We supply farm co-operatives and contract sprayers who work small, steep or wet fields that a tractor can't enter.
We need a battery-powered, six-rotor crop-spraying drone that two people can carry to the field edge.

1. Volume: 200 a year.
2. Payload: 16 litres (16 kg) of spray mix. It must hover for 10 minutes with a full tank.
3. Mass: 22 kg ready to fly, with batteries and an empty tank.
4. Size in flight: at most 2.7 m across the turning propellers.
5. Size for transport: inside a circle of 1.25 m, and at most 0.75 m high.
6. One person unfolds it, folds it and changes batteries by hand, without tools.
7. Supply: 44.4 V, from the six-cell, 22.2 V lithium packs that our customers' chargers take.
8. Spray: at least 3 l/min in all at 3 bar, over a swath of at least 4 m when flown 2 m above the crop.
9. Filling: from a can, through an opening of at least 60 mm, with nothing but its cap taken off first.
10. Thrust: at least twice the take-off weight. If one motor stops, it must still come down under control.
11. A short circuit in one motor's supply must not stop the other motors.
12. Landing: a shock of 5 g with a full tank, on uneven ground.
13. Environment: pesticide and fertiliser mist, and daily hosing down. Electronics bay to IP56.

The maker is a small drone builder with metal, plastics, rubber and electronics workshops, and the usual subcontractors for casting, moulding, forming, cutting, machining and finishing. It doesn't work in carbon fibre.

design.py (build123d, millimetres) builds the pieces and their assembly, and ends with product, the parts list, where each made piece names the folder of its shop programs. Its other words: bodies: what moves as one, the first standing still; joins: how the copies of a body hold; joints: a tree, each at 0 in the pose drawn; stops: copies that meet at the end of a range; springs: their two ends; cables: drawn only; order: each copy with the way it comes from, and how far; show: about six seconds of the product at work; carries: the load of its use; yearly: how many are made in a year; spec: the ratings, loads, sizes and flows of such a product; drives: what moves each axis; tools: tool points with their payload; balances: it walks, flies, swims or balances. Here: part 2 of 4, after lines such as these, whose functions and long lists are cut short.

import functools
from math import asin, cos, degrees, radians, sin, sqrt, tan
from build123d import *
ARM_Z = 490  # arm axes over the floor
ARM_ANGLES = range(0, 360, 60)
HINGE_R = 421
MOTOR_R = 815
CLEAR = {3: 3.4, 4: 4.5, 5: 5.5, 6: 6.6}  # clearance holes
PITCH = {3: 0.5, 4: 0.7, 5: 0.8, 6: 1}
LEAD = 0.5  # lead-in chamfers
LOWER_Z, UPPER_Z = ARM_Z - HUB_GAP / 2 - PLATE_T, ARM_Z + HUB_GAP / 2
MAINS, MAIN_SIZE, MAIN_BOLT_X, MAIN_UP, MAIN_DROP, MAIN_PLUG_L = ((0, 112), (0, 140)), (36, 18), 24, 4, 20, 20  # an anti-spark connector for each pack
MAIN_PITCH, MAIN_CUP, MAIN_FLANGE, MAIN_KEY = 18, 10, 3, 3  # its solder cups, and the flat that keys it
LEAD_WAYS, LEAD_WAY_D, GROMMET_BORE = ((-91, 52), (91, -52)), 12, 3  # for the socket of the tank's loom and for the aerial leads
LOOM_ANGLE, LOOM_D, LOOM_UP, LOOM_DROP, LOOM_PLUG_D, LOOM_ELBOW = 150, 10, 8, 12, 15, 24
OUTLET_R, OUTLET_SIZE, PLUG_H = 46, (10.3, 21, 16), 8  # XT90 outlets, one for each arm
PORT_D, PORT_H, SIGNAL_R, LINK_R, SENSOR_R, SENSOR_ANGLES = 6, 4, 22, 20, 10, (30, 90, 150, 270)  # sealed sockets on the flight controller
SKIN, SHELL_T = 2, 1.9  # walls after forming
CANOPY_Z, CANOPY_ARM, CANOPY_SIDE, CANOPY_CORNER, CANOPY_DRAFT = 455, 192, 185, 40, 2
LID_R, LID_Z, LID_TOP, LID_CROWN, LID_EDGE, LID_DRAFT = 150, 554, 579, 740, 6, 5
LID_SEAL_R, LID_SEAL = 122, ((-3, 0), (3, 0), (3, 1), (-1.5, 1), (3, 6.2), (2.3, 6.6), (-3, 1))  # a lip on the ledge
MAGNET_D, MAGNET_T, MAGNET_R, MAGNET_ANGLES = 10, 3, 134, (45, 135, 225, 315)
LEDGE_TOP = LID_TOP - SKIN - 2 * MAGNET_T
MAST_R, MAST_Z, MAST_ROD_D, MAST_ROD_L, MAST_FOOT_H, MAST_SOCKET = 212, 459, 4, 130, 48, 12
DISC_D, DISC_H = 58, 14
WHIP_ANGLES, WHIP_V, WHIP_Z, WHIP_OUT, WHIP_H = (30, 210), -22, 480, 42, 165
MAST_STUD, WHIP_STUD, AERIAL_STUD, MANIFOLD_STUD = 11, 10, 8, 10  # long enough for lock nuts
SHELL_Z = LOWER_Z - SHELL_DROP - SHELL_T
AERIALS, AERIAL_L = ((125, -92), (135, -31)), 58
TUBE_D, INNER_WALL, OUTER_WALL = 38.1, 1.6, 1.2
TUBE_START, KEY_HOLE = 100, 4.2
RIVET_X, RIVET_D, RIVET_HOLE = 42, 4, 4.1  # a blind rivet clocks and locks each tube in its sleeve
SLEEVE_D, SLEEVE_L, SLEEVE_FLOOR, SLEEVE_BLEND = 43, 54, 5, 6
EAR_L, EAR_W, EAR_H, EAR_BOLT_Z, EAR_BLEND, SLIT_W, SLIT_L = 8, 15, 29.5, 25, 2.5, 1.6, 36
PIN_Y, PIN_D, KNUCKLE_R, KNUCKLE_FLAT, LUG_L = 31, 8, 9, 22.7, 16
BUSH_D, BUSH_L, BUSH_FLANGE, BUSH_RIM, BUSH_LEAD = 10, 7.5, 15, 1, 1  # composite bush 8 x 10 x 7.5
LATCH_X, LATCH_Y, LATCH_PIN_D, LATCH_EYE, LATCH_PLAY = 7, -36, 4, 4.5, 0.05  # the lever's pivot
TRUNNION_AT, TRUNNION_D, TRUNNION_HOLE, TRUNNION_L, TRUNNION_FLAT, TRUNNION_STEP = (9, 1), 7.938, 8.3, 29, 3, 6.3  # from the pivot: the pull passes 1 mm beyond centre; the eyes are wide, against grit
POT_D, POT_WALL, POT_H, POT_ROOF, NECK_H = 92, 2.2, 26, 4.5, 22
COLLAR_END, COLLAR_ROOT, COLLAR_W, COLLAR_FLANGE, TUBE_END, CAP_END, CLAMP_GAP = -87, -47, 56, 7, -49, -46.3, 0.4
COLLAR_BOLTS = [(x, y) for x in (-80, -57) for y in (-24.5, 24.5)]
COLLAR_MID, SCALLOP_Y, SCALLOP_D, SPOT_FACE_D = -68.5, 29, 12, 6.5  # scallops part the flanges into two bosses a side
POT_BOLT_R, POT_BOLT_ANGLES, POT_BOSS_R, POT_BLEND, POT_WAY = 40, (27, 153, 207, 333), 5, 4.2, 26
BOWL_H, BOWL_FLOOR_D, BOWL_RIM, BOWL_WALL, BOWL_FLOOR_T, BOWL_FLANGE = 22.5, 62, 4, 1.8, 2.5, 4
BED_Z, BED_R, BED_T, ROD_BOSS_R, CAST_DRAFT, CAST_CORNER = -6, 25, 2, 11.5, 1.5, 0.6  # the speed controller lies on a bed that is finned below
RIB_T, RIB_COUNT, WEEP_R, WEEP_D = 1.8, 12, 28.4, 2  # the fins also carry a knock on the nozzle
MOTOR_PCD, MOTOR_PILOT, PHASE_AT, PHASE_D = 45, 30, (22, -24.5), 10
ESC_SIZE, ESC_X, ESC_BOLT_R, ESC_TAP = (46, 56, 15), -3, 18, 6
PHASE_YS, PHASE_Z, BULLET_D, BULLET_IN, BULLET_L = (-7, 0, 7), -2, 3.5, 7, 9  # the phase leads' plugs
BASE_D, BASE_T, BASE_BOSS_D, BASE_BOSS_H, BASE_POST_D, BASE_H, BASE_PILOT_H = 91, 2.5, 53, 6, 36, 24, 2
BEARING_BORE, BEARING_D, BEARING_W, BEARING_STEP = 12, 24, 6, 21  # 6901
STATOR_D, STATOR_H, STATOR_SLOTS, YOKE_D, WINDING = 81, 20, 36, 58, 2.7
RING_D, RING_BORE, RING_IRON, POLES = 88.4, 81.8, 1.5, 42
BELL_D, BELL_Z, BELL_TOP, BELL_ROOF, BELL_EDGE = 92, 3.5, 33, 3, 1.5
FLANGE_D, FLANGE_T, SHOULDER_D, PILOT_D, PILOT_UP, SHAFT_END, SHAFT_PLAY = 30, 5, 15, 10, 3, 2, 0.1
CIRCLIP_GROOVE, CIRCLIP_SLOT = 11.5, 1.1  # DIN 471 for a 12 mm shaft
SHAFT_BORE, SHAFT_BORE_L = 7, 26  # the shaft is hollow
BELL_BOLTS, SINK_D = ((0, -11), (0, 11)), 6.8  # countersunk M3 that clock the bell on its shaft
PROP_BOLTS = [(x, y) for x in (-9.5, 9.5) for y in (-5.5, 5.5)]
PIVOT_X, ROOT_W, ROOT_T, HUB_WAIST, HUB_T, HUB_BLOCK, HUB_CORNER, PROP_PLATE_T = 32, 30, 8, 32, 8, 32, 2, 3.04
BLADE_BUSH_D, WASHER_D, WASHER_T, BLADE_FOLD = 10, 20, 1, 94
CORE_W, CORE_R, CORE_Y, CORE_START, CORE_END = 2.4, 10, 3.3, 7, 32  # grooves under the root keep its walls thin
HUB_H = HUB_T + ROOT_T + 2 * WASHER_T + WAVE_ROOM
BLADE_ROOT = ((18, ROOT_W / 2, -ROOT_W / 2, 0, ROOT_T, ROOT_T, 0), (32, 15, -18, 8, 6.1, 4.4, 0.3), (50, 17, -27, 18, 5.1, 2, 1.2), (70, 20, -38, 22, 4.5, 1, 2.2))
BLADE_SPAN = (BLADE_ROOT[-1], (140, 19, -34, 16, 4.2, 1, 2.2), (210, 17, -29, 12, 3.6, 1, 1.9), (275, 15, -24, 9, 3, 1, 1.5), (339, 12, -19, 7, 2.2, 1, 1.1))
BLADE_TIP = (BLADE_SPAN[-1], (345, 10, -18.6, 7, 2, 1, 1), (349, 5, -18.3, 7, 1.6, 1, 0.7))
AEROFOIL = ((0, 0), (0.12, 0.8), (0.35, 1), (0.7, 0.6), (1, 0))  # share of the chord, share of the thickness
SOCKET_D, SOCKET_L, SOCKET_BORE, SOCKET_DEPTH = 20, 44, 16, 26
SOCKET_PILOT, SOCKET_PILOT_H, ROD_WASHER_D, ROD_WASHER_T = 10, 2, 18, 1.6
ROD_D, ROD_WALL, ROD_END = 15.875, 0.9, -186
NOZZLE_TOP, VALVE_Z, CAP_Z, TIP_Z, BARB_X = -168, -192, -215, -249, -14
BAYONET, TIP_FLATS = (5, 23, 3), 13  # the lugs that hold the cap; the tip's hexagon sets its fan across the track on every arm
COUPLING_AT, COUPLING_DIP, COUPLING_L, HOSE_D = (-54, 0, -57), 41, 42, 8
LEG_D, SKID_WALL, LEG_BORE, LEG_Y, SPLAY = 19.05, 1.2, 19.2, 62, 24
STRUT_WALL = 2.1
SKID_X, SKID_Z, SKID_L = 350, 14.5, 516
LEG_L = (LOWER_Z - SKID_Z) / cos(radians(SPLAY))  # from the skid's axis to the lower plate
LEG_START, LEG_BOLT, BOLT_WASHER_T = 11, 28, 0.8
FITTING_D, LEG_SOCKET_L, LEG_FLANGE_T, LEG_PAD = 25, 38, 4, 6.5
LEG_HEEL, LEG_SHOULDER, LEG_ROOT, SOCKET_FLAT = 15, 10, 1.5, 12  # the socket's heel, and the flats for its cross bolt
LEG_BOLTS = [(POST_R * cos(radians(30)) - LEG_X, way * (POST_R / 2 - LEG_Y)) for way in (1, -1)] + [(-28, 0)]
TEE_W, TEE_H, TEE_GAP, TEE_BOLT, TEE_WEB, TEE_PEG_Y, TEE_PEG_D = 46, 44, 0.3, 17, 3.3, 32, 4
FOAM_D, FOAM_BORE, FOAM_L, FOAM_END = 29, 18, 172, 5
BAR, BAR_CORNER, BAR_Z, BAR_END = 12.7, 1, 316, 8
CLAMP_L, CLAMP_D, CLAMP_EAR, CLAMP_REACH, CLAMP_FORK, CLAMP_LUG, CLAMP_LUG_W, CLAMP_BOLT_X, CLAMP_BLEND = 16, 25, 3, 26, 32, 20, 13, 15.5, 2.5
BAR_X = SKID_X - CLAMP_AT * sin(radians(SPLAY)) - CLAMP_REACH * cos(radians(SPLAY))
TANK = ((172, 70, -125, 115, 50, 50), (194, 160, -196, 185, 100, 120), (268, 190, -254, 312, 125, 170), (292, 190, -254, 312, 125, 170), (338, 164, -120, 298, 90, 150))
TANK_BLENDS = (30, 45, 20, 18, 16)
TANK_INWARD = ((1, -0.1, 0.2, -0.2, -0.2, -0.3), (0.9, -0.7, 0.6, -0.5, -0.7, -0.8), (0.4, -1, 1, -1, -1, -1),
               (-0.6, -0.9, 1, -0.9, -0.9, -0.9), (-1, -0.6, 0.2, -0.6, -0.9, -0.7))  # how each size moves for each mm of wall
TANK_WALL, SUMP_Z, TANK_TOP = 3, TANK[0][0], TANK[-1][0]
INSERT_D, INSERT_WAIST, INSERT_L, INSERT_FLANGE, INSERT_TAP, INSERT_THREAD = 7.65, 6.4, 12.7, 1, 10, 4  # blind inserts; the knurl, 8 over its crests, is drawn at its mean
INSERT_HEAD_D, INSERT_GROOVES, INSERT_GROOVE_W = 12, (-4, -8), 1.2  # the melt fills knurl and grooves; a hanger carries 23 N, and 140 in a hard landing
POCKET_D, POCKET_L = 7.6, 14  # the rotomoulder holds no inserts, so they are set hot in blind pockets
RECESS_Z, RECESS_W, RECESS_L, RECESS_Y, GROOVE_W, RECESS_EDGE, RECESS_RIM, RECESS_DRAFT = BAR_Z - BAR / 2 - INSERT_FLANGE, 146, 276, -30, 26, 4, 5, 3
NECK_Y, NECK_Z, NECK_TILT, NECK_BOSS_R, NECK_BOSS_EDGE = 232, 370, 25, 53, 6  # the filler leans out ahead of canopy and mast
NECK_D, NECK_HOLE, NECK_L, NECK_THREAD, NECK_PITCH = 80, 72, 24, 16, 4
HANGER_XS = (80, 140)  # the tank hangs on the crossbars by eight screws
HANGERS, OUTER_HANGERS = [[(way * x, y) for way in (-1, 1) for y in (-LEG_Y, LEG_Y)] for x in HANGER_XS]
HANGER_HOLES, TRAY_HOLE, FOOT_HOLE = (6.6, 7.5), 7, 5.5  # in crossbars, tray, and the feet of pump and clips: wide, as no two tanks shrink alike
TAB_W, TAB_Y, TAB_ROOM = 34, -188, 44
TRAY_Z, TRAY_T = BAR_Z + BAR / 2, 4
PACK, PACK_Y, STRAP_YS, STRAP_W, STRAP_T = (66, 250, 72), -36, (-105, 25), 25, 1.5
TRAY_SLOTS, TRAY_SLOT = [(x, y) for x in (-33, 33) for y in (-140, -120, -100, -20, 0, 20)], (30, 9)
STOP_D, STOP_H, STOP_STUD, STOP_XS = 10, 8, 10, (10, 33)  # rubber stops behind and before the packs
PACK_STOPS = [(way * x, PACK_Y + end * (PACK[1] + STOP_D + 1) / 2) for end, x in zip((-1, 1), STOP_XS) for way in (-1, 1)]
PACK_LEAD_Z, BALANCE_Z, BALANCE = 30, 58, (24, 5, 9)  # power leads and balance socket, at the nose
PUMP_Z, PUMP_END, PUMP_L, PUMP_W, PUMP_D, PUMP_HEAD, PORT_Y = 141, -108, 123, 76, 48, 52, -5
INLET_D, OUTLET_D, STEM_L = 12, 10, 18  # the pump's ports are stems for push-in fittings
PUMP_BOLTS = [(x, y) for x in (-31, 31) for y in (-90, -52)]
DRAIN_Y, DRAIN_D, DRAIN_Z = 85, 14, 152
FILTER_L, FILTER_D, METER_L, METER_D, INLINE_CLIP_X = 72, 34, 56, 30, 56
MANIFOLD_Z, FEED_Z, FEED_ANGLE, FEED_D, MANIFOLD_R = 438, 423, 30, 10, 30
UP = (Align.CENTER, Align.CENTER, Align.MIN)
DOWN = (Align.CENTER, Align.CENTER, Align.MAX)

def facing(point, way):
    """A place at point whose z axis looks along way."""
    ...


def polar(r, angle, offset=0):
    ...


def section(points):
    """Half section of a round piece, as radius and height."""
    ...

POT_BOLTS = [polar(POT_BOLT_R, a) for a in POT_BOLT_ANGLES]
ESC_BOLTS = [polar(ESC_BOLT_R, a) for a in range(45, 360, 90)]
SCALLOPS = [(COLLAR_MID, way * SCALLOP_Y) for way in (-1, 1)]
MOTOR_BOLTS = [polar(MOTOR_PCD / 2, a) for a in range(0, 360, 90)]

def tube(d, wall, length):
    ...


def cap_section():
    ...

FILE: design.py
def make_mount_cap():
    """The lower half of the tube's clamp, which holds the rotor down; its end wall shuts the tube."""
    with BuildPart() as cap:
        extrude(cap_section(), CAP_END - COLLAR_END, dir=(1, 0, 0))
        with Locations(facing((COLLAR_END, 0, 0), (1, 0, 0))):
            Cylinder(TUBE_D / 2, TUBE_END - COLLAR_END, align=UP, mode=Mode.SUBTRACT)
        with Locations(*SCALLOPS):
            Hole(SCALLOP_D / 2)
        with Locations(*[(x, y, -COLLAR_FLANGE) for x, y in COLLAR_BOLTS]):
            Hole(CLEAR[3] / 2)
            Cylinder(SPOT_FACE_D / 2, SLEEVE_D, align=DOWN, mode=Mode.SUBTRACT)
    return cap.part


BED_DRAW = (BOWL_H + BED_Z) * tan(radians(CAST_DRAFT))  # how far the bed's walls lean


@functools.cache
def bowl_room():
    """The hollow of the mount's cover: a trough round the controller's bed, and in the bed a well for the nozzle rod's screw."""
    rim, floor, well, bed = POT_D / 2 - BOWL_WALL, BOWL_FLOOR_T - BOWL_H, ROD_BOSS_R - BOWL_WALL, BED_R + BOWL_WALL
    with BuildPart() as room:
        revolve(section(((0, 0), (rim, 0), (rim - 0.1, 0.6 - BOWL_RIM), (BOWL_FLOOR_D / 2 - 0.3, floor), (bed, floor), (bed - BED_DRAW, BED_Z), (well + BED_DRAW, BED_Z), (well, floor), (0, floor))), Axis.Z)
        with Locations(*POT_BOLTS):
            Cone(POT_BOSS_R + 0.6, POT_BOSS_R, BOWL_H, align=DOWN, mode=Mode.SUBTRACT)
    return room.part


def make_mount_cover():
    """A die-cast bowl in the rotor's wash. It is the speed controller's heat sink and carries the nozzle rod."""
    with BuildPart() as cover:
        revolve(section(((0, 0), (POT_D / 2, 0), (POT_D / 2 - 0.1, -BOWL_RIM), (BOWL_FLOOR_D / 2, -BOWL_H), (0, -BOWL_H))), Axis.Z)
        add(bowl_room(), mode=Mode.SUBTRACT)
        with BuildSketch(Plane.XY.offset(-BOWL_H)) as bays:
            Circle(BED_R)
            Circle(ROD_BOSS_R, mode=Mode.SUBTRACT)
            with PolarLocations(BED_R / 2, RIB_COUNT):
                Rectangle(BED_R + 1, RIB_T - BED_DRAW, mode=Mode.SUBTRACT)
            fillet(bays.vertices(), 2 * CAST_CORNER)
        extrude(amount=BOWL_H + BED_Z - BED_T, taper=CAST_DRAFT, mode=Mode.SUBTRACT)
        fillet([e for e in cover.edges() if abs(e.center().Z - BED_Z + BED_T) < 0.01 and e.bounding_box().size.Z < 0.01], CAST_CORNER)
        with Locations(*[(x, y, -BOWL_FLANGE) for x, y in POT_BOLTS]):
            Cone(3.7, 3.2, BOWL_H, align=DOWN, mode=Mode.SUBTRACT)
        with Locations(*POT_BOLTS, *ESC_BOLTS):
            Hole(CLEAR[3] / 2)
        Hole(SOCKET_PILOT / 2 + 0.15)
        with PolarLocations(WEEP_R, 2):
            Hole(WEEP_D / 2)
    return cover.part


# ================================================================ motor
SEAT_R, JOURNAL_R = BEARING_D / 2 - 0.005, BEARING_BORE / 2 - 0.005  # bearing 6901: the unbalance turns with the shaft, so the seats are M7 and the shaft slides in, g6
BASE_OUTSIDE = ((BASE_POST_D / 2 - LEAD, BASE_H), (BASE_POST_D / 2 - 0.02, BASE_H - LEAD), (BASE_POST_D / 2 - 0.02, BASE_BOSS_H), (BASE_BOSS_D / 2, BASE_BOSS_H), (BASE_BOSS_D / 2, BASE_T), (BASE_D / 2, BASE_T))
BASE_PILOT = ((MOTOR_PILOT / 2 - LEAD, -BASE_PILOT_H), (MOTOR_PILOT / 2 - 0.03, LEAD - BASE_PILOT_H), (MOTOR_PILOT / 2 - 0.03, 0), (BASE_D / 2, 0))
UPPER_SEAT = ((SEAT_R + 0.3, BASE_H), (SEAT_R, BASE_H - 0.3), (SEAT_R, BASE_H - BEARING_W), (BEARING_STEP / 2, BASE_H - BEARING_W))
LOWER_SEAT = ((SEAT_R + 0.3, -BASE_PILOT_H), (SEAT_R, 0.3 - BASE_PILOT_H), (SEAT_R, BEARING_W - BASE_PILOT_H), (BEARING_STEP / 2, BEARING_W - BASE_PILOT_H))
BASE_SECTION = (*BASE_OUTSIDE, *BASE_PILOT[::-1], *LOWER_SEAT, *UPPER_SEAT[::-1])
ROOF_Z = BELL_TOP - BELL_ROOF
RING_TOP = BASE_BOSS_H + STATOR_H
BELL_INSIDE = ((RING_D / 2 + LEAD, BELL_Z), (RING_D / 2 + 0.03, BELL_Z + LEAD), (RING_D / 2 + 0.03, RING_TOP), (RING_D / 2 - RING_IRON, RING_TOP), (RING_D / 2 - RING_IRON, ROOF_Z),
               (PILOT_D / 2 + 0.3, ROOF_Z), (PILOT_D / 2, ROOF_Z + 0.3), (PILOT_D / 2, BELL_TOP))
BELL_SECTION = (*BELL_INSIDE, (BELL_D / 2 - BELL_EDGE, BELL_TOP), (BELL_D / 2, BELL_TOP - BELL_EDGE), (BELL_D / 2, BELL_Z))
CIRCLIP_Z = -BASE_PILOT_H - SHAFT_PLAY - CIRCLIP_SLOT
SHAFT_FOOT, SHAFT_TOP = CIRCLIP_Z - SHAFT_END, BELL_TOP + PILOT_UP
SHAFT_JOURNAL = ((JOURNAL_R - LEAD, SHAFT_FOOT), (JOURNAL_R, SHAFT_FOOT + LEAD), (JOURNAL_R, BASE_H), (SHOULDER_D / 2, BASE_H), (SHOULDER_D / 2, ROOF_Z - FLANGE_T), (FLANGE_D / 2, ROOF_Z - FLANGE_T))
SHAFT_PILOT = ((PILOT_D / 2 - LEAD, SHAFT_TOP), (PILOT_D / 2 - 0.015, SHAFT_TOP - LEAD), (PILOT_D / 2 - 0.015, ROOF_Z), (FLANGE_D / 2, ROOF_Z))


def make_motor_base():
    with BuildPart() as base:
        revolve(section(BASE_SECTION), Axis.Z)
        with Locations(*MOTOR_BOLTS):
            Hole(2)
        with Locations(PHASE_AT):
            Hole(PHASE_D / 2)
    return base.part


def make_motor_bell():
    with BuildPart() as bell:
        revolve(section(BELL_SECTION), Axis.Z)
        with Locations(*PROP_BOLTS):
            Hole(CLEAR[3] / 2)
        with Locations(*[(x, y, BELL_TOP) for x, y in BELL_BOLTS]):
            CounterSinkHole(CLEAR[3] / 2, SINK_D / 2, counter_sink_angle=90)
    return bell.part


def make_motor_shaft():
    """The pilot centres bell and propeller. Their screws go into the flange, so thrust goes down the shaft to the lower bearing."""
    with BuildPart() as shaft:
        revolve(section(((0, SHAFT_FOOT), *SHAFT_JOURNAL, *SHAFT_PILOT[::-1], (0, SHAFT_TOP))), Axis.Z)
        with Locations((0, 0, CIRCLIP_Z)):
            add(ring(CIRCLIP_GROOVE, SHOULDER_D, CIRCLIP_SLOT), mode=Mode.SUBTRACT)
        with Locations(*PROP_BOLTS, *BELL_BOLTS):
            Hole(1.5)
        with Locations((0, 0, SHAFT_FOOT)):
            Cylinder(SHAFT_BORE / 2, SHAFT_BORE_L, align=UP, mode=Mode.SUBTRACT)
    return shaft.part


def make_stator():
    with BuildPart() as stator:
        with BuildSketch(Plane.XY.offset(BASE_BOSS_H)):
            Circle(YOKE_D / 2)
            Circle(BASE_POST_D / 2, mode=Mode.SUBTRACT)
            with PolarLocations((STATOR_D + YOKE_D) / 4 - 0.5, STATOR_SLOTS):
                Rectangle((STATOR_D - YOKE_D) / 2 + 0.9, 2.6)
        extrude(amount=STATOR_H)
    return stator.part


def make_windings():
    with BuildPart() as coils:
        with BuildSketch(Plane.XY.offset(BASE_BOSS_H - WINDING)):
            Circle(STATOR_D / 2 - 1.5)
            Circle(YOKE_D / 2, mode=Mode.SUBTRACT)
        extrude(amount=STATOR_H + 2 * WINDING)
        add(make_stator(), mode=Mode.SUBTRACT)
    return coils.part


def make_magnet_ring():
    with BuildPart() as ring:
        with BuildSketch(Plane.XY.offset(BASE_BOSS_H)):
            Circle(RING_D / 2)
            Circle(RING_D / 2 - RING_IRON, mode=Mode.SUBTRACT)
            with PolarLocations(RING_BORE / 2 + 1, POLES):
                Rectangle(2, 5)
        extrude(amount=STATOR_H)
    return ring.part


# ================================================================ propeller
def propeller_plan():
    with BuildSketch() as plan:
        with BuildLine():
            ends = ThreePointArc((PIVOT_X, ROOT_W / 2), (0, HUB_WAIST / 2), (-PIVOT_X, ROOT_W / 2))
            ThreePointArc(ends @ 1, (-PIVOT_X - ROOT_W / 2, 0), (-PIVOT_X, -ROOT_W / 2))
            ThreePointArc((-PIVOT_X, -ROOT_W / 2), (0, -HUB_WAIST / 2), (PIVOT_X, -ROOT_W / 2))
            ThreePointArc((PIVOT_X, -ROOT_W / 2), (PIVOT_X + ROOT_W / 2, 0), ends @ 0)
        make_face()
    return plan.sketch


def make_propeller_hub():
    """The middle block spaces the top plate and stops the blades when they are folded."""
    with BuildPart() as hub:
        extrude(propeller_plan(), HUB_T, dir=(0, 0, 1))
        with BuildSketch():
            RectangleRounded(HUB_BLOCK, ROOT_W, HUB_CORNER)
        extrude(amount=HUB_H)
        Hole(PILOT_D / 2 + 0.05)
        with Locations(*PROP_BOLTS):
            Hole(CLEAR[3] / 2)
        with Locations((-PIVOT_X, 0), (PIVOT_X, 0)):
            Hole(2.5)
    return hub.part


def make_propeller_plate():
    with BuildPart() as plate:
        extrude(propeller_plan(), PROP_PLATE_T, dir=(0, 0, 1))
        with Locations(*PROP_BOLTS):
            Hole(CLEAR[3] / 2)
        with Locations((-PIVOT_X, 0), (PIVOT_X, 0)):
            Hole(2.6)
    return plate.part


BLADE_BUSH = ((2.55, 0), (BLADE_BUSH_D / 2 - 0.35, 0), (BLADE_BUSH_D / 2 - 0.05, 0.3), (BLADE_BUSH_D / 2 - 0.05, HUB_H - HUB_T - 0.3),
              (BLADE_BUSH_D / 2 - 0.35, HUB_H - HUB_T), (2.55, HUB_H - HUB_T))


def make_blade_bush():
    with BuildPart() as bush:
        revolve(section(BLADE_BUSH), Axis.Z)
    return bush.part


def blade_line(row, side):
    """Points on the upper face (side 1), the mean line (0) or the lower face (-1) of one section."""
    x, lead, trail, pitch, thick, land, camber = row
    return [(x, y := lead + (trail - lead) * f, y * tan(radians(pitch)) + 4 * camber * f * (1 - f) + side * (land + (thick - land) * t) / 2) for f, t in AEROFOIL]


def blade_section(row):
    upper, lower = blade_line(row, 1), blade_line(row, -1)
    with BuildLine() as outline:
        Spline(*upper)
        Line(upper[-1], lower[-1])
        Spline(*lower[::-1])
        Line(lower[0], upper[0])
    return Face(outline.wire())


def root_coring():
    """One groove runs round the eye and two along the neck, all in line with the pull and as deep as the root's middle."""
    with BuildPart() as coring:
        with BuildSketch(Plane.XY.offset(-ROOT_T)):
            with BuildLine():
                Line((CORE_END, CORE_R), (0, CORE_R))
                CenterArc((0, 0), CORE_R, 90, 180)
                Line((0, -CORE_R), (CORE_END, -CORE_R))
                offset(amount=CORE_W / 2)
            make_face()
            with GridLocations(0, 2 * CORE_Y, 1, 2), Locations(((CORE_START + CORE_END) / 2, 0)):
                SlotOverall(CORE_END - CORE_START, CORE_W)
        extrude(amount=ROOT_T, dir=(0, 0, 1), taper=1)
    return coring.part


@functools.cache
def blade_body():
    with BuildPart() as blade:
        with BuildSketch():
            Circle(ROOT_W / 2)
            Rectangle(BLADE_ROOT[0][0], ROOT_W, align=(Align.MIN, Align.CENTER))
        extrude(amount=ROOT_T / 2, both=True)
        for rows in (BLADE_ROOT, BLADE_SPAN, BLADE_TIP):
            loft([blade_section(row) for row in rows])
        add(root_coring(), mode=Mode.SUBTRACT)
    return blade.part


def make_blade_ccw():
    """30 x 12 inch, for a rotor that turns anticlockwise; the eye is drilled, so it has no knit line."""
    with BuildPart() as blade:
        add(blade_body())
        Hole(BLADE_BUSH_D / 2 + 0.05)
    return blade.part


def make_blade_cw():
    with BuildPart() as blade:
        add(mirror(blade_body(), Plane.XZ, mode=Mode.PRIVATE))
        Hole(BLADE_BUSH_D / 2 + 0.05)
    return blade.part


# ================================================================ nozzle rods
SOCKET_SECTION = ((3, SOCKET_PILOT_H), (SOCKET_PILOT / 2 - LEAD, SOCKET_PILOT_H), (SOCKET_PILOT / 2, SOCKET_PILOT_H - LEAD), (SOCKET_PILOT / 2, 0),
                  (SOCKET_D / 2 - LEAD, 0), (SOCKET_D / 2, -LEAD), (SOCKET_D / 2, LEAD - SOCKET_L), (SOCKET_D / 2 - LEAD, -SOCKET_L), (SOCKET_BORE / 2 + LEAD, -SOCKET_L),
                  (SOCKET_BORE / 2, LEAD - SOCKET_L), (SOCKET_BORE / 2, SOCKET_DEPTH - SOCKET_L), (3, SOCKET_DEPTH - SOCKET_L))
ROD_L = SOCKET_DEPTH - SOCKET_L - BOWL_H - ROD_END


def make_rod_socket():
    with BuildPart() as socket:
        revolve(section(SOCKET_SECTION), Axis.Z)
    return socket.part


def make_nozzle_rod():
    with BuildPart() as rod:
        add(tube(ROD_D, ROD_WALL, ROD_L))
    return rod.part


# ================================================================ landing gear; z runs up the strut, x outward
LEG_PLATE = Rot(0, SPLAY, 0)  # the lower plate's underside, as the top of a strut sees it


def leg_flange_plan():
    """The flange's rim, as seen along the strut."""
    with BuildSketch() as plan:
        with BuildLine():
            corners = [(x * cos(radians(SPLAY)) + dx, y + dy) for (x, y), (dx, dy) in zip(LEG_BOLTS, ((-2, 10.5), (-2, -10.5), (-11.5, 0)))]
            FilletPolyline(corners[0], corners[2], corners[1], (FITTING_D / 2 + 1, -LEG_D / 2), (FITTING_D / 2 + 1, LEG_D / 2), radius=LEG_PAD, close=True)
        make_face()
    return plan.sketch


def leg_heel_plan():
    """The heel, as seen square to the flange."""
    with BuildSketch() as plan:
        with Locations((FITTING_D - LEG_HEEL, 0)):
            SlotOverall(2 * FITTING_D, FITTING_D)
    return plan.sketch


def make_leg_socket():
    """A barrel on a slanted flange, braced by a heel. The four sockets alone keep the legs from swaying."""
    with BuildPart() as socket:
        with BuildSketch(Plane(LEG_PLATE)):
            Circle(2 * FITTING_D)
        extrude(amount=-LEG_FLANGE_T)
        with BuildSketch(Plane(LEG_PLATE).offset(-LEG_FLANGE_T)):
            add(leg_heel_plan())
        extrude(amount=-LEG_SOCKET_L)
        fillet([edge for face in socket.faces() for root in face.inner_wires() for edge in root.edges()], LEG_ROOT)
        with BuildSketch(Plane.XY.offset(-LEG_SHOULDER)):
            add(leg_flange_plan())
        extrude(amount=LEG_SOCKET_L, mode=Mode.INTERSECT)
        with BuildSketch(Plane.XY.offset(-LEG_SHOULDER)):
            Circle(FITTING_D / 2)
            Rectangle(2 * FITTING_D, 2 * SOCKET_FLAT, mode=Mode.INTERSECT)
        extrude(amount=LEG_SHOULDER - LEG_SOCKET_L)
        Hole(LEG_BORE / 2)
        chamfer(socket.faces().sort_by(Axis.Z)[0].inner_wires().edges(), LEAD)
        with Locations(*[LEG_PLATE * Pos(x, y) for x, y in LEG_BOLTS]):
            Cylinder(CLEAR[4] / 2, 2 * LEG_FLANGE_T, mode=Mode.SUBTRACT)
        with Locations(facing((0, 0, -LEG_BOLT), (0, 1, 0))):
            Cylinder(KEY_HOLE / 2, 2 * FITTING_D, mode=Mode.SUBTRACT)
    return socket.part


def make_strut():
    """Its mitred top bears on the lower plate."""
    with BuildPart() as strut:
        with Locations((0, 0, LEG_START)):
            add(tube(LEG_D, STRUT_WALL, LEG_L))
        split(bisect_by=Plane(Pos(0, 0, LEG_L) * LEG_PLATE), keep=Keep.BOTTOM)
        with Locations(facing((0, 0, LEG_L - LEG_BOLT), (0, 1, 0)), facing((0, 0, TEE_PEG_Y), (1, 0, 0))):
            Cylinder(KEY_HOLE / 2, 2 * LEG_D, mode=Mode.SUBTRACT)
    return strut.part


def make_skid():
    with BuildPart() as skid:
        with Locations((0, 0, -SKID_L / 2)):
            add(tube(LEG_D, SKID_WALL, SKID_L))
        with Locations(*[facing((0, 0, z), (1, 0, 0)) for z in (-LEG_Y, LEG_Y)]):  # for the tees' pegs
            Cylinder(KEY_HOLE / 2, 2 * LEG_D, mode=Mode.SUBTRACT)
    return skid.part


@functools.cache
def tee_room():
    """The two tubes as they lie in a tee: the skid along x, the strut along y."""
    with BuildPart() as room:
        Cylinder(LEG_D / 2, 4 * TEE_W, rotation=(0, 90, 0))
        with Locations(facing((0, LEG_START - LEAD, 0), (0, 1, 0))):
            Cylinder(LEG_D / 2, 2 * TEE_H, align=UP)
    return room.part


def make_tee_half():
    """Two of them are drawn together on skid and strut; pegs key both tubes."""
    with BuildPart() as tee:
        Cylinder(FITTING_D / 2, TEE_W + 2, rotation=(0, 90, 0))
        with Locations(facing((0, 0, 0), (0, 1, 0))):
            Cylinder(FITTING_D / 2 - 0.3, TEE_H + 1, align=UP)
        with BuildSketch() as web:
            Polygon((-TEE_W / 2, 0), (TEE_W / 2, 0), (TEE_W / 2, TEE_BOLT + 4), (LEG_D / 2, TEE_H - 6), (-LEG_D / 2, TEE_H - 6), (-TEE_W / 2, TEE_BOLT + 4), align=None)
        extrude(amount=TEE_WEB, taper=2)
        with BuildSketch():
            with Locations((0, TEE_H)):
                Rectangle(TEE_W - 0.4, 2 * TEE_H, align=(Align.CENTER, Align.MAX))
        extrude(amount=FITTING_D, taper=1, mode=Mode.INTERSECT)
        split(bisect_by=Plane.XY.offset(TEE_GAP))
        add(tee_room(), mode=Mode.SUBTRACT)
        with Locations((0, 0, LEG_D / 2 + 1), (0, TEE_PEG_Y, LEG_D / 2 + 1)):
            Cone(TEE_PEG_D / 2 - 0.1, TEE_PEG_D / 2, 2.4, align=DOWN)
        with Locations((-TEE_BOLT, TEE_BOLT), (TEE_BOLT, TEE_BOLT)):
            Hole(CLEAR[3] / 2)
    return tee.part


def make_skid_sleeve():
    """A foam sock, stretched over the end of a skid; z = 0 is the tube's end."""
    with BuildPart() as sleeve:
        with Locations((0, 0, FOAM_END)):
            Cylinder(FOAM_D / 2, FOAM_L + FOAM_END, align=DOWN)
        fillet(sleeve.edges().sort_by(Axis.Z)[-1], 7)
        Cylinder(FOAM_BORE / 2, FOAM_L, align=DOWN, mode=Mode.SUBTRACT)
    return sleeve.part


CLAMP_W = BAR + 0.1 + 2 * CLAMP_EAR


def clamp_plan():
    with BuildSketch() as plan:
        Circle(CLAMP_D / 2)
        Rectangle(CLAMP_FORK, CLAMP_W, align=(Align.MAX, Align.CENTER))
        Rectangle(CLAMP_LUG, CLAMP_LUG_W, align=(Align.MIN, Align.CENTER))
        with Locations((-CLAMP_D / 2 - CLAMP_FORK / 2, 0)):
            RectangleRounded(CLAMP_FORK, BAR + 0.1, CLAMP_BLEND, mode=Mode.SUBTRACT)
        fillet([v for v in plan.vertices() if abs(Vector(v).length - CLAMP_D / 2) < 0.01 and abs(v.Y) > 1], CLAMP_BLEND)
    return plan.sketch


def make_leg_clamp():
    """A slit collar on the strut, with a fork for the crossbar."""
    with BuildPart() as clamp:
        extrude(clamp_plan(), CLAMP_L / 2, both=True)
        Hole(LEG_BORE / 2)
        chamfer([e for e in clamp.edges().filter_by(GeomType.CIRCLE) if abs(e.radius - LEG_BORE / 2) < 0.01], LEAD)
        Box(2 * CLAMP_LUG, SLIT_W, CLAMP_L, align=(Align.MIN, Align.CENTER, Align.CENTER), mode=Mode.SUBTRACT)
        with Locations(facing((CLAMP_BOLT_X, 0, 0), (0, -1, 0))):
            Cylinder(CLEAR[3] / 2, CLAMP_LUG_W, align=UP, mode=Mode.SUBTRACT)
            Cylinder(1.5, CLAMP_LUG_W, align=DOWN, mode=Mode.SUBTRACT)
        with Locations(facing((-CLAMP_REACH, 0, 0), (0, 1, 0))):
            Cylinder(KEY_HOLE / 2, CLAMP_W, mode=Mode.SUBTRACT)
    return clamp.part


def make_crossbar():
    with BuildPart() as bar:
        with BuildSketch(Plane.YZ):
            RectangleRounded(BAR, BAR, BAR_CORNER)
        extrude(amount=BAR_X + BAR_END, both=True)
        with Locations(*[facing((x, 0, 0), (0, 1, 0)) for x in (-BAR_X, BAR_X)]):
            Cylinder(KEY_HOLE / 2, BAR, mode=Mode.SUBTRACT)
        for x, d in zip(HANGER_XS, HANGER_HOLES):  # for the tank's screws
            with Locations((-x, 0), (x, 0)):
                Hole(d / 2)
    return bar.part

# ================================================================ tank
@functools.cache
def tank_hull(inset):
    rows = [[size + inset * way for size, way in zip(row, inward)] for row, inward in zip(TANK, TANK_INWARD)]
    with BuildPart() as hull:
        for z, half, tail, nose, tail_corner, nose_corner in rows:
            with BuildSketch(Plane.XY.offset(z)) as plan:
                with Locations((0, (tail + nose) / 2)):
                    Rectangle(2 * half, nose - tail)
                fillet(plan.vertices().group_by(Axis.Y)[0], tail_corner)
                fillet(plan.vertices().group_by(Axis.Y)[-1], nose_corner)
        loft(ruled=True)
        for (z, *_), blend in zip(rows, TANK_BLENDS):
            fillet([e for e in hull.edges() if e.bounding_box().size.Z < 0.01 and abs(e.center().Z - z) < 0.01], blend - inset)
    return hull.part


def creases(part):
    """The edges at which two faces meet at an angle."""
    normals = {}
    for face in part.faces():
        for edge in face.edges():
            normals.setdefault(edge, []).append(face.normal_at(edge @ 0.5))
    return [edge for edge, (first, *others) in normals.items() if others and first.get_angle(others[0]) > 8]


def tank_recess(width, length, x, y, grown):
    with BuildPart() as recess:
        with BuildSketch(Plane.XY.offset(RECESS_Z - grown)):
            with Locations((x, y)):
                RectangleRounded(width + 2 * grown, length + 2 * grown, RECESS_EDGE + 4 + grown)
        extrude(amount=NECK_Z - RECESS_Z, taper=-RECESS_DRAFT)
        fillet(recess.edges().group_by(Axis.Z)[0], RECESS_EDGE + grown)
    return recess.part


NECK = Pos(0, NECK_Y, NECK_Z) * Rot(-NECK_TILT, 0, 0)


def filler_boss(inset):
    """It stands upright, so that it leaves the mould; its top leans."""
    with BuildPart() as boss:
        with BuildSketch(Plane.XY.offset(TANK_TOP - 2 * TANK_WALL)):
            with Locations((0, NECK_Y)):
                Circle(NECK_BOSS_R + 2 - inset)
        extrude(amount=NECK_D, taper=RECESS_DRAFT)
        split(bisect_by=Plane(NECK).offset(-inset), keep=Keep.BOTTOM)
        fillet(boss.faces().filter_by(GeomType.PLANE).sort_by(Axis.Z)[-1].edges(), NECK_BOSS_EDGE - inset)
    return boss.part


@functools.cache
def tank_body(inset=0):
    """The tank's outside, or with an inset the room in it: a recess for the batteries, grooves for the crossbars and a boss for the filler."""
    half = TANK[2][1]
    with BuildPart() as body:
        add(tank_hull(inset))
        add(tank_recess(RECESS_W, RECESS_L, 0, RECESS_Y, inset), mode=Mode.SUBTRACT)
        for y in (-LEG_Y, LEG_Y):
            add(tank_recess(3 * half, GROOVE_W, 0, y, inset), mode=Mode.SUBTRACT)
        fillet(creases(body.part), RECESS_RIM - inset)
        add(tank_recess(TAB_ROOM, half, 0, TAB_Y, inset), mode=Mode.SUBTRACT)
        add(filler_boss(inset))
    return body.part


TOP_INSERTS, INLINE_CLIPS = [*HANGERS, (0, TAB_Y)], [(way * INLINE_CLIP_X, PORT_Y) for way in (-1, 1)]
ROOF_INSERTS = [Pos(x, y, RECESS_Z) for x, y in TOP_INSERTS + OUTER_HANGERS]
INSERTS = ROOF_INSERTS + [Pos(x, y, SUMP_Z) * Rot(180, 0, 0) for x, y in PUMP_BOLTS + INLINE_CLIPS]


def insert_pocket():
    with BuildPart() as pocket:
        Cylinder(POCKET_D / 2, POCKET_L, align=DOWN)
    return pocket.part


def make_tank():
    """The wall closes over each insert's pocket as a blind boss, so only filler and drain pass through it."""
    with BuildPart() as boss:
        with Locations((0, 0, -1)):
            Cylinder(POCKET_D / 2 + TANK_WALL, POCKET_L + TANK_WALL - 1, align=DOWN)
        fillet(boss.edges().sort_by(Axis.Z)[0], TANK_WALL)
    with BuildPart() as tank:
        add(tank_body())
        add(tank_body(TANK_WALL), mode=Mode.SUBTRACT)
        with Locations(*INSERTS):
            add(boss.part)
            add(insert_pocket(), mode=Mode.SUBTRACT)
        with Locations((0, DRAIN_Y, SUMP_Z)):
            Cylinder(DRAIN_D / 2, 4 * TANK_WALL, mode=Mode.SUBTRACT)
        with Locations(NECK):
            Cylinder(NECK_HOLE / 2, 4 * TANK_WALL, mode=Mode.SUBTRACT)
    return tank.part


def make_battery_tray():
    with BuildPart() as tray:
        with BuildSketch() as plan:
            with Locations((0, PACK_Y + STOP_D / 2)):
                Rectangle(2 * PACK[0] + 1, PACK[1] + 4 + STOP_D)
            with Locations((0, -LEG_Y), (0, LEG_Y)):
                Rectangle(2 * HANGER_XS[0] + 18, BAR + 5)
            with Locations((0, TAB_Y - 10)):
                Rectangle(TAB_W, -TAB_Y, align=(Align.CENTER, Align.MIN))
            fillet(plan.vertices(), 4)
            with Locations(*TRAY_SLOTS):
                SlotOverall(*TRAY_SLOT, mode=Mode.SUBTRACT)
        extrude(amount=TRAY_T)
        with Locations(*TOP_INSERTS):
            Hole(TRAY_HOLE / 2)
        with Locations(*PACK_STOPS):
            Hole(CLEAR[4] / 2)
    return tray.part


# ================================================================ bought units
def turned(points):
    with BuildPart() as piece:
        revolve(section(points), Axis.Z)
    return piece.part


def ring(bore, d, high):
    return turned(((bore / 2, 0), (d / 2, 0), (d / 2, high), (bore / 2, high)))


def make_case(size, sockets=()):
    """The case of an electric unit. Each sealed socket is drawn with its keyed plug in it"""
    with BuildPart() as case:
        with BuildSketch():
            RectangleRounded(size[0], size[1], 3)
        extrude(amount=size[2])
        chamfer(case.edges().group_by(Axis.Z)[-1], 1)
        for x, y in sockets:
            with Locations((x, y, size[2])):
                Cylinder(PORT_D / 2, PORT_H, align=UP)
    return case.part


def make_outlet(high=OUTLET_SIZE[2]):
    """Half of an XT90 pair; two chamfered corners key it."""
    with BuildPart() as outlet:
        Box(*OUTLET_SIZE[:2], high, align=UP)
        chamfer(outlet.edges().filter_by(Axis.Z).group_by(Axis.Y)[0], 2.5)
    return outlet.part


def make_main_socket():
    """Its flange lies under the lower plate, at z = 0, so the plate takes the push of plugging in."""
    with BuildPart() as socket:
        with BuildSketch(Plane.XY.offset(-MAIN_DROP)):
            SlotOverall(*MAIN_SIZE)
        extrude(amount=MAIN_DROP + MAIN_UP)
        with BuildSketch():
            SlotOverall(2 * MAIN_BOLT_X + 10, MAIN_SIZE[1] + 4)
        extrude(amount=-MAIN_FLANGE)
        with Locations((-MAIN_PITCH / 2, 0, MAIN_UP), (MAIN_PITCH / 2, 0, MAIN_UP)):
            Cylinder(MAIN_CUP / 2, MAIN_CUP, align=UP)
        with Locations((-MAIN_BOLT_X, 0), (MAIN_BOLT_X, 0)):
            Hole(CLEAR[3] / 2)
        add(make_main_plug(), mode=Mode.SUBTRACT)
    return socket.part


def make_main_plug():
    """A flat at the minus pole, toward +x, keys it."""
    with BuildPart() as plug:
        with BuildSketch(Plane.XY.offset(-MAIN_DROP)):
            SlotOverall(MAIN_SIZE[0] - 4, MAIN_SIZE[1] - 4)
            with Locations((-MAIN_KEY, 0)):
                Rectangle(MAIN_SIZE[0] - 4, MAIN_SIZE[1], mode=Mode.INTERSECT)
        extrude(amount=10)
        with BuildSketch(Plane.XY.offset(-MAIN_DROP)):
            SlotOverall(*MAIN_SIZE)
        extrude(amount=-MAIN_PLUG_L)
    return plug.part


def make_loom_socket():
    """Its flange lies under the lower plate, at z = 0."""
    r = LEAD_WAY_D / 2
    return turned(((0, LOOM_UP), (r, LOOM_UP), (r, 0), (r + 2.5, 0), (r + 2.5, -3), (r, -3), (r, -LOOM_DROP), (0, -LOOM_DROP)))


def make_loom_plug():
    """An elbow toward x; z = 0 is the lower plate's underside."""
    r, low = LOOM_PLUG_D / 2, FEED_Z - LOWER_Z
    with BuildPart() as plug:
        revolve(section(((LEAD_WAY_D / 2, -4), (r, -4), (r, low - r), (0, low - r), (0, -LOOM_DROP), (LEAD_WAY_D / 2, -LOOM_DROP))), Axis.Z)
        with Locations(facing((0, 0, low), (1, 0, 0))):
            Cylinder(r - 1, LOOM_ELBOW, align=UP)
    return plug.part


def make_lid_seal():
    """Its lip is drawn into the lid."""
    crown = LID_CROWN - SKIN - 2 * MAGNET_T
    lean = degrees(asin(LID_SEAL_R / crown))
    return turned([(x, LEDGE_TOP - crown + z) for along, up in LID_SEAL for x, z in [polar(crown + up, 90 - lean, -along)]])


def make_mast_foot():
    top = MAST_FOOT_H
    return turned(((0, -MAST_STUD), (2.5, -MAST_STUD), (2.5, 0), (15, 0), (15, 3), (13, 5), (6, 6), (6, 24), (4.5, 27), (4.5, top), (MAST_ROD_D / 2 + 0.05, top),
                   (MAST_ROD_D / 2 + 0.05, top - MAST_SOCKET), (0, top - MAST_SOCKET)))


def make_antenna():
    """z = 0 is the top of its rod."""
    with BuildPart() as antenna:
        with Locations((0, 0, -MAST_SOCKET + 2)):
            Cylinder(DISC_D / 2, DISC_H, align=UP)
        fillet(antenna.edges().sort_by(Axis.Z)[-1], 6)
        fillet(antenna.edges().sort_by(Axis.Z)[0], 3)
        Cylinder(MAST_ROD_D / 2 + 0.05, MAST_SOCKET, align=DOWN, mode=Mode.SUBTRACT)
    return antenna.part


def make_whip():
    """On the wall at z = 0; the whip stands upright, which is toward -x."""
    with BuildPart() as whip:
        revolve(section(((0, -WHIP_STUD), (3, -WHIP_STUD), (3, 0), (5.5, 0), (5.5, 12), (4.5, 13), (4.5, WHIP_OUT), (0, WHIP_OUT))), Axis.Z)
        with Locations(Pos(0, 0, WHIP_OUT) * Rot(0, CANOPY_DRAFT - 90, 0)):
            add(turned(((0, -6), (4, -6), (5.2, -4), (5.2, 100), (3, 135), (2.6, WHIP_H - 1), (1.6, WHIP_H), (0, WHIP_H))))
    return whip.part


def make_aerial():
    return turned(((0, AERIAL_STUD), (2, AERIAL_STUD), (2, 0), (4, 0), (4, -8), (2.8, -10), (2.8, 1 - AERIAL_L), (1.8, -AERIAL_L), (0, -AERIAL_L)))


def make_lamp():
    """It clips over the canopy's rim, which lies along y at the origin."""
    with BuildPart() as lamp:
        with Locations((-2, 0, -SKIN / 2)):
            Box(12, 20, SKIN + 6)
        fillet(lamp.edges().filter_by(Axis.Z), 2)
        with Locations((0.3, 0, 0)):
            Box(12, 20, SKIN, align=(Align.MAX, Align.CENTER, Align.MAX), mode=Mode.SUBTRACT)
    return lamp.part


ESC_TOP, ESC_BACK, ESC_FRONT = BED_Z + ESC_SIZE[2], ESC_X - ESC_SIZE[0] / 2, ESC_X + ESC_SIZE[0] / 2
PHASE_SOCKETS = [facing((ESC_FRONT, y, PHASE_Z), (1, 0, 0)) for y in PHASE_YS]


def make_esc():
    """Its heat-spreading face is screwed down on the cover's bed, with thermal paste."""
    with BuildPart() as esc:
        with Locations((ESC_X, 0, BED_Z)):
            add(make_case(ESC_SIZE))
        with Locations(*[(x, y, BED_Z) for x, y in ESC_BOLTS]):
            Cylinder(1.5, ESC_TAP, align=UP, mode=Mode.SUBTRACT)
        with Locations(*PHASE_SOCKETS):
            Cylinder(BULLET_D / 2, BULLET_IN, align=DOWN, mode=Mode.SUBTRACT)
    return esc.part


def make_phase_plug():
    r = BULLET_D / 2
    return turned(((0, -BULLET_IN), (r - LEAD, -BULLET_IN), (r, LEAD - BULLET_IN), (r, 0), (r + 1, 0), (r + 1, BULLET_L), (0, BULLET_L)))


def make_nozzle_body():
    """The hose's barb feeds a diaphragm valve that stops drips; z is from the arm's axis. Diaphragm and pinch screw are left off"""
    with BuildPart() as body:
        revolve(section(((ROD_D / 2, NOZZLE_TOP), (12, NOZZLE_TOP), (12, NOZZLE_TOP - 5), (10.5, NOZZLE_TOP - 7), (10.5, CAP_Z + 8), (13, CAP_Z + 5), (13, CAP_Z), (9, CAP_Z),
                         (9, CAP_Z - 12), (0, CAP_Z - 12), (0, ROD_END), (ROD_D / 2, ROD_END))), Axis.Z)
        with Locations(facing((0, 0, VALVE_Z), (-1, 0, 0))):
            add(turned(((0, 9), (8, 9), (9, 20), (17, 23), (19, 25), (19, 36), (13, 39), (11, 46), (0, 46))))
            with Locations((0, 0, 30.5)):
                with PolarLocations(19, 8):
                    Box(2, 3, 10)
        with Locations((BARB_X, 0, VALVE_Z)):
            Cylinder(4.5, NOZZLE_TOP - VALVE_Z + 6, align=UP)
            Cylinder(3, NOZZLE_TOP - VALVE_Z + 13, align=UP)
            Cylinder(2, NOZZLE_TOP - VALVE_Z + 13, align=UP, mode=Mode.SUBTRACT)
        with Locations((0, 0, VALVE_Z)):
            Cylinder(2, VALVE_Z - TIP_Z, align=DOWN, mode=Mode.SUBTRACT)
        with Locations(facing((2.5, 0, VALVE_Z), (-1, 0, 0))):
            Cylinder(2.5, 5 - BARB_X, align=UP, mode=Mode.SUBTRACT)
        with Locations((0, 0, CAP_Z - 6)):
            Box(*BAYONET)
    return body.part


def tip_flange():
    with BuildSketch(Plane.XY.offset(CAP_Z - 12)) as flange:
        RegularPolygon(TIP_FLATS / 2, 6, major_radius=False)
    return flange.sketch


def make_nozzle_cap():
    with BuildPart() as cap:
        revolve(section(((9, CAP_Z), (14, CAP_Z), (14, CAP_Z - 14), (9, TIP_Z + 7), (4, TIP_Z + 5), (4, CAP_Z - 12), (9, CAP_Z - 12))), Axis.Z)
        extrude(tip_flange(), -2, mode=Mode.SUBTRACT)
        with Locations((0, 0, CAP_Z - 6)):
            Box(*BAYONET, mode=Mode.SUBTRACT)
        with Locations((0, 0, CAP_Z - 2)):
            with PolarLocations(14.5, 4, 45):
                Box(5, 3, 12, align=DOWN)
    return cap.part


def make_nozzle_tip():
    """Its fan spreads along x."""
    with BuildPart() as tip:
        revolve(section(((0, CAP_Z - 12), (4, CAP_Z - 12), (4, TIP_Z + 2), (2.5, TIP_Z), (0, TIP_Z))), Axis.Z)
        extrude(tip_flange(), -2)
        Hole(0.6)
        with Locations((0, 0, TIP_Z + 2.5)):
            Cylinder(2, CAP_Z - TIP_Z, align=UP, mode=Mode.SUBTRACT)
        with Locations((0, 0, TIP_Z)):
            Box(8, 0.8, 3, mode=Mode.SUBTRACT)
    return tip.part


def make_coupling():
    r, end = HOSE_D / 2, COUPLING_L
    return turned(((r, 5), (7, 5), (7, 17), (5.8, 19), (5.8, end - 15), (7, end - 13), (7, end), (r, end)))


def make_coupling_collet():
    return turned(((HOSE_D / 2, 0), (7.2, 0), (7.2, 2.5), (5.5, 2.5), (5.5, 5), (HOSE_D / 2, 5)))


CLIP_DROP, STRUT_CLIP_Y = TUBE_D / 2 + 1 + HOSE_D / 2, LEG_D / 2 + 1 + FEED_D / 2


def make_hose_clip(tube_d, hose_d, drop):
    with BuildPart() as clip:
        with BuildSketch(Plane.YZ):
            Circle(tube_d / 2 + 0.8)
            with Locations((0, -drop)):
                Circle(hose_d / 2 + 1.5)
                Circle(hose_d / 2 + 0.1, mode=Mode.SUBTRACT)
            Circle(tube_d / 2, mode=Mode.SUBTRACT)
        extrude(amount=2.5, both=True)
    return clip.part


def make_pipe_clip(d):
    """It hangs under the sump and holds the filter or the flow meter, which lies along x."""
    with BuildPart() as clip:
        with BuildSketch(Plane.YZ):
            Circle(d / 2 + 1.5)
            Rectangle(14, PUMP_FOOT, align=(Align.CENTER, Align.MIN))
            Circle(d / 2, mode=Mode.SUBTRACT)
            Rectangle(0.7 * d, d, align=(Align.CENTER, Align.MAX), mode=Mode.SUBTRACT)
        extrude(amount=7, both=True)
        Cylinder(5.2, PUMP_FOOT - 3, align=UP, mode=Mode.SUBTRACT)
        Hole(FOOT_HOLE / 2)
    return clip.part


def make_manifold():
    """It hangs by a stud under the lower shell, at z = 0."""
    with BuildPart() as manifold:
        revolve(section(((0, MANIFOLD_STUD), (3, MANIFOLD_STUD), (3, 0), (20, 0), (20, FEED_Z - SHELL_Z - 9), (0, FEED_Z - SHELL_Z - 9))), Axis.Z)
        with Locations(*[facing((0, 0, MANIFOLD_Z - SHELL_Z), (*polar(1, a), 0)) for a in ARM_ANGLES]):
            Cylinder(7, MANIFOLD_R, align=UP)
        with Locations(facing((0, 0, FEED_Z - SHELL_Z), (*polar(1, FEED_ANGLE), 0))):
            Cylinder(8, MANIFOLD_R, align=UP)
    return manifold.part


PUMP_FOOT = SUMP_Z - INSERT_FLANGE - PUMP_Z
PUMP_ROTOR = ((0, 0.5), (3, 0.5), (3, 10), (15, 10), (15, 55), (3, 55), (3, 74), (11, 76), (11, 84), (0, 84))  # radius, length from the motor's end


def make_pump():
    """The motor's end is at the origin, the shaft along y."""
    can = PUMP_L - PUMP_HEAD
    with BuildPart() as pump:
        with Locations(facing((0, 0, 0), (0, 1, 0))):
            add(turned(((0, 0), (PUMP_D / 2 - 2, 0), (PUMP_D / 2, 2), (PUMP_D / 2, can), (0, can))))
        with BuildSketch(Plane.XZ.offset(-can)):
            RectangleRounded(PUMP_HEAD, PUMP_HEAD, 10)
        extrude(amount=-PUMP_HEAD)
        with Locations((0, can / 2 + 2, PUMP_FOOT)):
            Box(PUMP_W, can - 16, 3, align=DOWN)
            Box(20, can - 16, 10, align=DOWN)
        with Locations(facing((0, PORT_Y - PUMP_END, 0), (1, 0, 0))):
            Cylinder(INLET_D / 2, PUMP_HEAD / 2 + STEM_L, align=DOWN)
            Cylinder(OUTLET_D / 2, PUMP_HEAD / 2 + STEM_L, align=UP)
        with Locations(*[(x, y - PUMP_END, PUMP_FOOT) for x, y in PUMP_BOLTS]):
            Cylinder(FOOT_HOLE / 2, 3, align=DOWN, mode=Mode.SUBTRACT)
        with Locations(facing((0, 0, 0), (0, 1, 0))):
            add(turned(((0, 0), (3.03, 0), (3.03, 9), (16, 9), (16, 56), (3.03, 56), (3.03, 72), (13, 72), (13, 85), (0, 85))), mode=Mode.SUBTRACT)
    return pump.part


def make_pump_rotor():
    return turned(PUMP_ROTOR)


def make_inline(length, d, bore):
    """A filter or flow meter that is pushed onto a stem of the pump."""
    return turned(((bore / 2, 0), (9, 0), (9, STEM_L), (d / 2, STEM_L + 3), (d / 2, length - 15), (9, length - 12), (9, length), (0, length), (0, STEM_L), (bore / 2, STEM_L)))


def make_drain():
    """A flange under the sump, at z = 0, and an elbow toward -x."""
    with BuildPart() as drain:
        revolve(section(((5, TANK_WALL), (DRAIN_D / 2, TANK_WALL), (DRAIN_D / 2, 0), (14, 0), (14, -3), (8, -4), (8, DRAIN_Z - SUMP_Z - 8), (0, DRAIN_Z - SUMP_Z - 8), (0, DRAIN_Z - SUMP_Z - 5), (5, DRAIN_Z - SUMP_Z - 5))), Axis.Z)
        with Locations(facing((0, 0, DRAIN_Z - SUMP_Z), (-1, 0, 0))):
            Cylinder(6, 26, align=UP)
            with Locations((0, 0, 26)):
                Cylinder(9, 15, align=DOWN)
            Cylinder(4.5, 26, align=UP, mode=Mode.SUBTRACT)
    return drain.part


def make_tank_insert():
    """The knurl holds it against turning, two grooves against pulling out."""
    with BuildPart() as insert:
        Cylinder(INSERT_D / 2, INSERT_L, align=DOWN)
        chamfer(insert.edges().sort_by(Axis.Z)[0], LEAD)
        with Locations(*[(0, 0, z) for z in INSERT_GROOVES]):
            add(ring(INSERT_WAIST, INSERT_HEAD_D, INSERT_GROOVE_W), mode=Mode.SUBTRACT)
        Cylinder(INSERT_HEAD_D / 2, INSERT_FLANGE, align=UP)
        with Locations((0, 0, -INSERT_TAP)):
            Cylinder(INSERT_THREAD / 2, INSERT_L, align=UP, mode=Mode.SUBTRACT)
    return insert.part


def make_filler_neck():
    """Its flange lies on the tank, at z = 0."""
    r, bore = NECK_D / 2, NECK_HOLE / 2 - 2.5
    return turned(((bore, -TANK_WALL), (NECK_HOLE / 2, -TANK_WALL), (NECK_HOLE / 2, 0), (r + 6, 0), (r + 6, 3), (r, 4), (r, NECK_L), (bore, NECK_L)))


def make_filler_cap():
    """z = 0 is the top of the neck."""
    r = NECK_D / 2
    with BuildPart() as cap:
        revolve(section(((0, 0), (r, 0), (r, -NECK_THREAD), (r + 4, -NECK_THREAD), (r + 4, 2), (r + 2, 4), (9, 5), (8, 9), (0, 9))), Axis.Z)
        with Locations((0, 0, -NECK_THREAD)):
            with PolarLocations(r + 4, 12):
                Box(4, 5, NECK_THREAD, align=UP)
    return cap.part


def make_battery():
    with BuildPart() as pack:
        Box(*PACK, align=UP)
        fillet(pack.edges(), 3)
        with Locations((0, PACK[1] / 2, BALANCE_Z)):
            Box(*BALANCE, align=(Align.CENTER, Align.MIN, Align.CENTER))
            Box(BALANCE[0] - 3, BALANCE[1], BALANCE[2] - 3, align=(Align.CENTER, Align.MIN, Align.CENTER), mode=Mode.SUBTRACT)
    return pack.part


def make_battery_stop():
    r = STOP_D / 2
    return turned(((0, -STOP_STUD), (2, -STOP_STUD), (2, 0), (r, 0), (r, STOP_H - 1), (r - 1, STOP_H), (0, STOP_H)))


def make_strap():
    """Round both packs and the tray; z = 0 is the tray's underside."""
    wide, high = 2 * PACK[0] + 1, PACK[2] + TRAY_T
    with BuildPart() as strap:
        with BuildSketch(Plane.XZ):
            with Locations((0, high / 2)):
                RectangleRounded(wide + 2 * STRAP_T, high + 2 * STRAP_T, STRAP_T)
                Rectangle(wide, high, mode=Mode.SUBTRACT)
        extrude(amount=STRAP_W / 2, both=True)
    return strap.part


# ================================================================ standard parts
def make_screw(d, length, head_d, head_h, dome, key):
    with BuildPart() as screw:
        revolve(section(((0, -length), (0.4 * d, -length), (d / 2, 0.12 * d - length), (d / 2, 0), (head_d / 2, 0), (head_d / 2, head_h - dome),
                         (head_d / 2 - 0.45 * dome, head_h - 0.35 * dome), (head_d / 2 - dome, head_h), (0, head_h))), Axis.Z)
        with BuildSketch(Plane.XY.offset(head_h)):
            RegularPolygon(key / 2, 6, major_radius=False)
        extrude(amount=-0.55 * head_h, mode=Mode.SUBTRACT)
    return screw.part


def make_cap_screw(d, length):
    head_d, key = {3: (5.5, 2.5), 4: (7, 3), 5: (8.5, 4)}[d]
    return make_screw(d, length, head_d, d, 0.1 * d, key)


def make_button_screw(d, length):
    head_d, key = {3: (5.7, 2), 4: (7.6, 2.5), 5: (9.5, 3), 6: (10.5, 4)}[d]
    return make_screw(d, length, head_d, 0.55 * d, 0.45 * d, key)


def make_hexagon(d, flats, high):
    with BuildPart() as nut:
        with BuildSketch():
            RegularPolygon(flats / 2, 6, major_radius=False)
        extrude(amount=high)
        Hole(d / 2)
    return nut.part


def make_standoff(d, flats, high, stud=0):
    """Tapped through; with a stud, tapped from above."""
    with BuildPart() as standoff:
        Cylinder(0.59 * flats, high, align=UP)
        chamfer(standoff.edges().filter_by(GeomType.CIRCLE), 0.08 * flats)
        with BuildSketch():
            RegularPolygon(flats / 2, 6, major_radius=False, rotation=30)
        extrude(amount=high, mode=Mode.INTERSECT)
        with Locations((0, 0, high)):
            Cylinder(d / 2, high - 1.5 * bool(stud), align=DOWN, mode=Mode.SUBTRACT)
        if stud:
            Cylinder(d / 2 - 0.65 * PITCH[d], 1.5 * PITCH[d], align=DOWN)
            with Locations((0, 0, -1.5 * PITCH[d])):
                Cylinder(d / 2, stud - 1.5 * PITCH[d], align=DOWN)
            chamfer(standoff.edges().group_by(Axis.Z)[0], 0.6 * PITCH[d])
    return standoff.part


def make_lock_nut(d):
    flats, steel, high = {3: (5.5, 2.4, 4), 4: (7, 3.2, 5), 5: (8, 4.7, 6.2), 6: (10, 5.2, 7)}[d]
    with BuildPart() as nut:
        add(make_hexagon(d, flats, steel))
        add(ring(d, 0.94 * flats, high))
    return nut.part


def make_countersunk_screw(d, length):
    """z = 0 is the top of its head."""
    head_r = 1.12 * d
    with BuildPart() as screw:
        revolve(section(((0, -length), (0.4 * d, -length), (d / 2, 0.12 * d - length), (d / 2, d / 2 - head_r), (head_r, 0), (0, 0))), Axis.Z)
        with BuildSketch():
            RegularPolygon(d / 3, 6, major_radius=False)
        extrude(amount=-0.4 * d, mode=Mode.SUBTRACT)
    return screw.part


def make_dowel(d, length):
    with BuildPart() as dowel:
        Cylinder(d / 2, length, align=UP)
        chamfer(dowel.edges().filter_by(GeomType.CIRCLE), 0.1 * d)
    return dowel.part


def make_disc_spring(bore, d, thick, cone):
    return turned(((d / 2, 0), (d / 2, thick), (bore / 2, thick + cone), (bore / 2, cone)))


def make_rivet(wall):
    """A blind rivet as set through a sleeve and a tube of this wall; z = 0 is under its head."""
    r, back = RIVET_D / 2, (TUBE_D - SLEEVE_D) / 2 - wall - 0.12
    return turned(((0, 0.5), (1.2, 0.5), (1.2, 1.4), (2.7, 1.2), (4.2, 0.5), (4.2, 0), (r, 0), (r, back), (r + 0.6, back - 0.1), (r + 0.9, back - 1.6), (r, back - 3.6), (0, back - 4)))


def make_circlip():
    """DIN 471 12 x 1, sprung into its groove."""
    inner, lug, back, hole, wide, gap = CIRCLIP_GROOVE / 2, 3.3, 1.8, 1.7, 3.4, 3.3
    across = gap / 2 + wide / 2
    down = sqrt((inner + lug - hole) ** 2 - across ** 2)
    with BuildPart() as clip:
        with BuildSketch() as flat:
            with Locations((0, 0.2 * back)):
                Circle(inner + 0.8 * back)
            with Locations((-across, -0.6 * inner), (across, -0.6 * inner)):
                Rectangle(wide, inner + lug, align=(Align.CENTER, Align.MAX))
            Circle(inner + lug, mode=Mode.INTERSECT)
            Circle(inner, mode=Mode.SUBTRACT)
            Rectangle(gap, inner + 2 * lug, align=(Align.CENTER, Align.MAX), mode=Mode.SUBTRACT)
            fillet(flat.vertices(), 0.15 * back)
            with Locations((-across, -down), (across, -down)):
                Circle(hole / 2, mode=Mode.SUBTRACT)
        extrude(amount=1)
    return clip.part


def make_hinge_bush():
    r = BUSH_D / 2
    return turned(((PIN_D / 2 + 0.02, BUSH_RIM), (BUSH_FLANGE / 2, BUSH_RIM), (BUSH_FLANGE / 2, 0), (r, 0), (r, BUSH_RIM - BUSH_L + 0.8), (r - 0.3, BUSH_RIM - BUSH_L), (PIN_D / 2 + 0.02, BUSH_RIM - BUSH_L)))


def make_grommet():
    r, bore = LEAD_WAY_D / 2, GROMMET_BORE / 2
    return turned(((bore, -1.5), (r + 2, -1.5), (r + 2, 0), (r, 0), (r, SKIN), (r + 2, SKIN), (r + 2, SKIN + 1.5), (bore, SKIN + 1.5)))


# ================================================================ places
FLIP, ALONG_X = Rot(180, 0, 0), Rot(0, 90, 0)
ARMS = [Pos(0, 0, ARM_Z) * Rot(0, 0, a) for a in ARM_ANGLES]
HINGES = [arm * Pos(HINGE_R, 0, 0) for arm in ARMS]
MOUNTS = [arm * Pos(MOTOR_R, 0, 0) for arm in ARMS]
MOTORS = [mount * Pos(0, 0, POT_H) for mount in MOUNTS]
ROTORS = [motor * Rot(0, 0, 90) for motor in MOTORS]  # the blades stand square to their arms
PIVOTS = [Rot(0, 0, a) * Pos(PIVOT_X, 0, BELL_TOP + HUB_T) for a in (0, 180)]
BLADE_UP = Pos(0, 0, WASHER_T + ROOT_T / 2)
LEVERS = [hinge * Pos(LATCH_X, LATCH_Y, 0) for hinge in HINGES]
LINKS = [lever * Pos(*TRUNNION_AT) for lever in LEVERS]
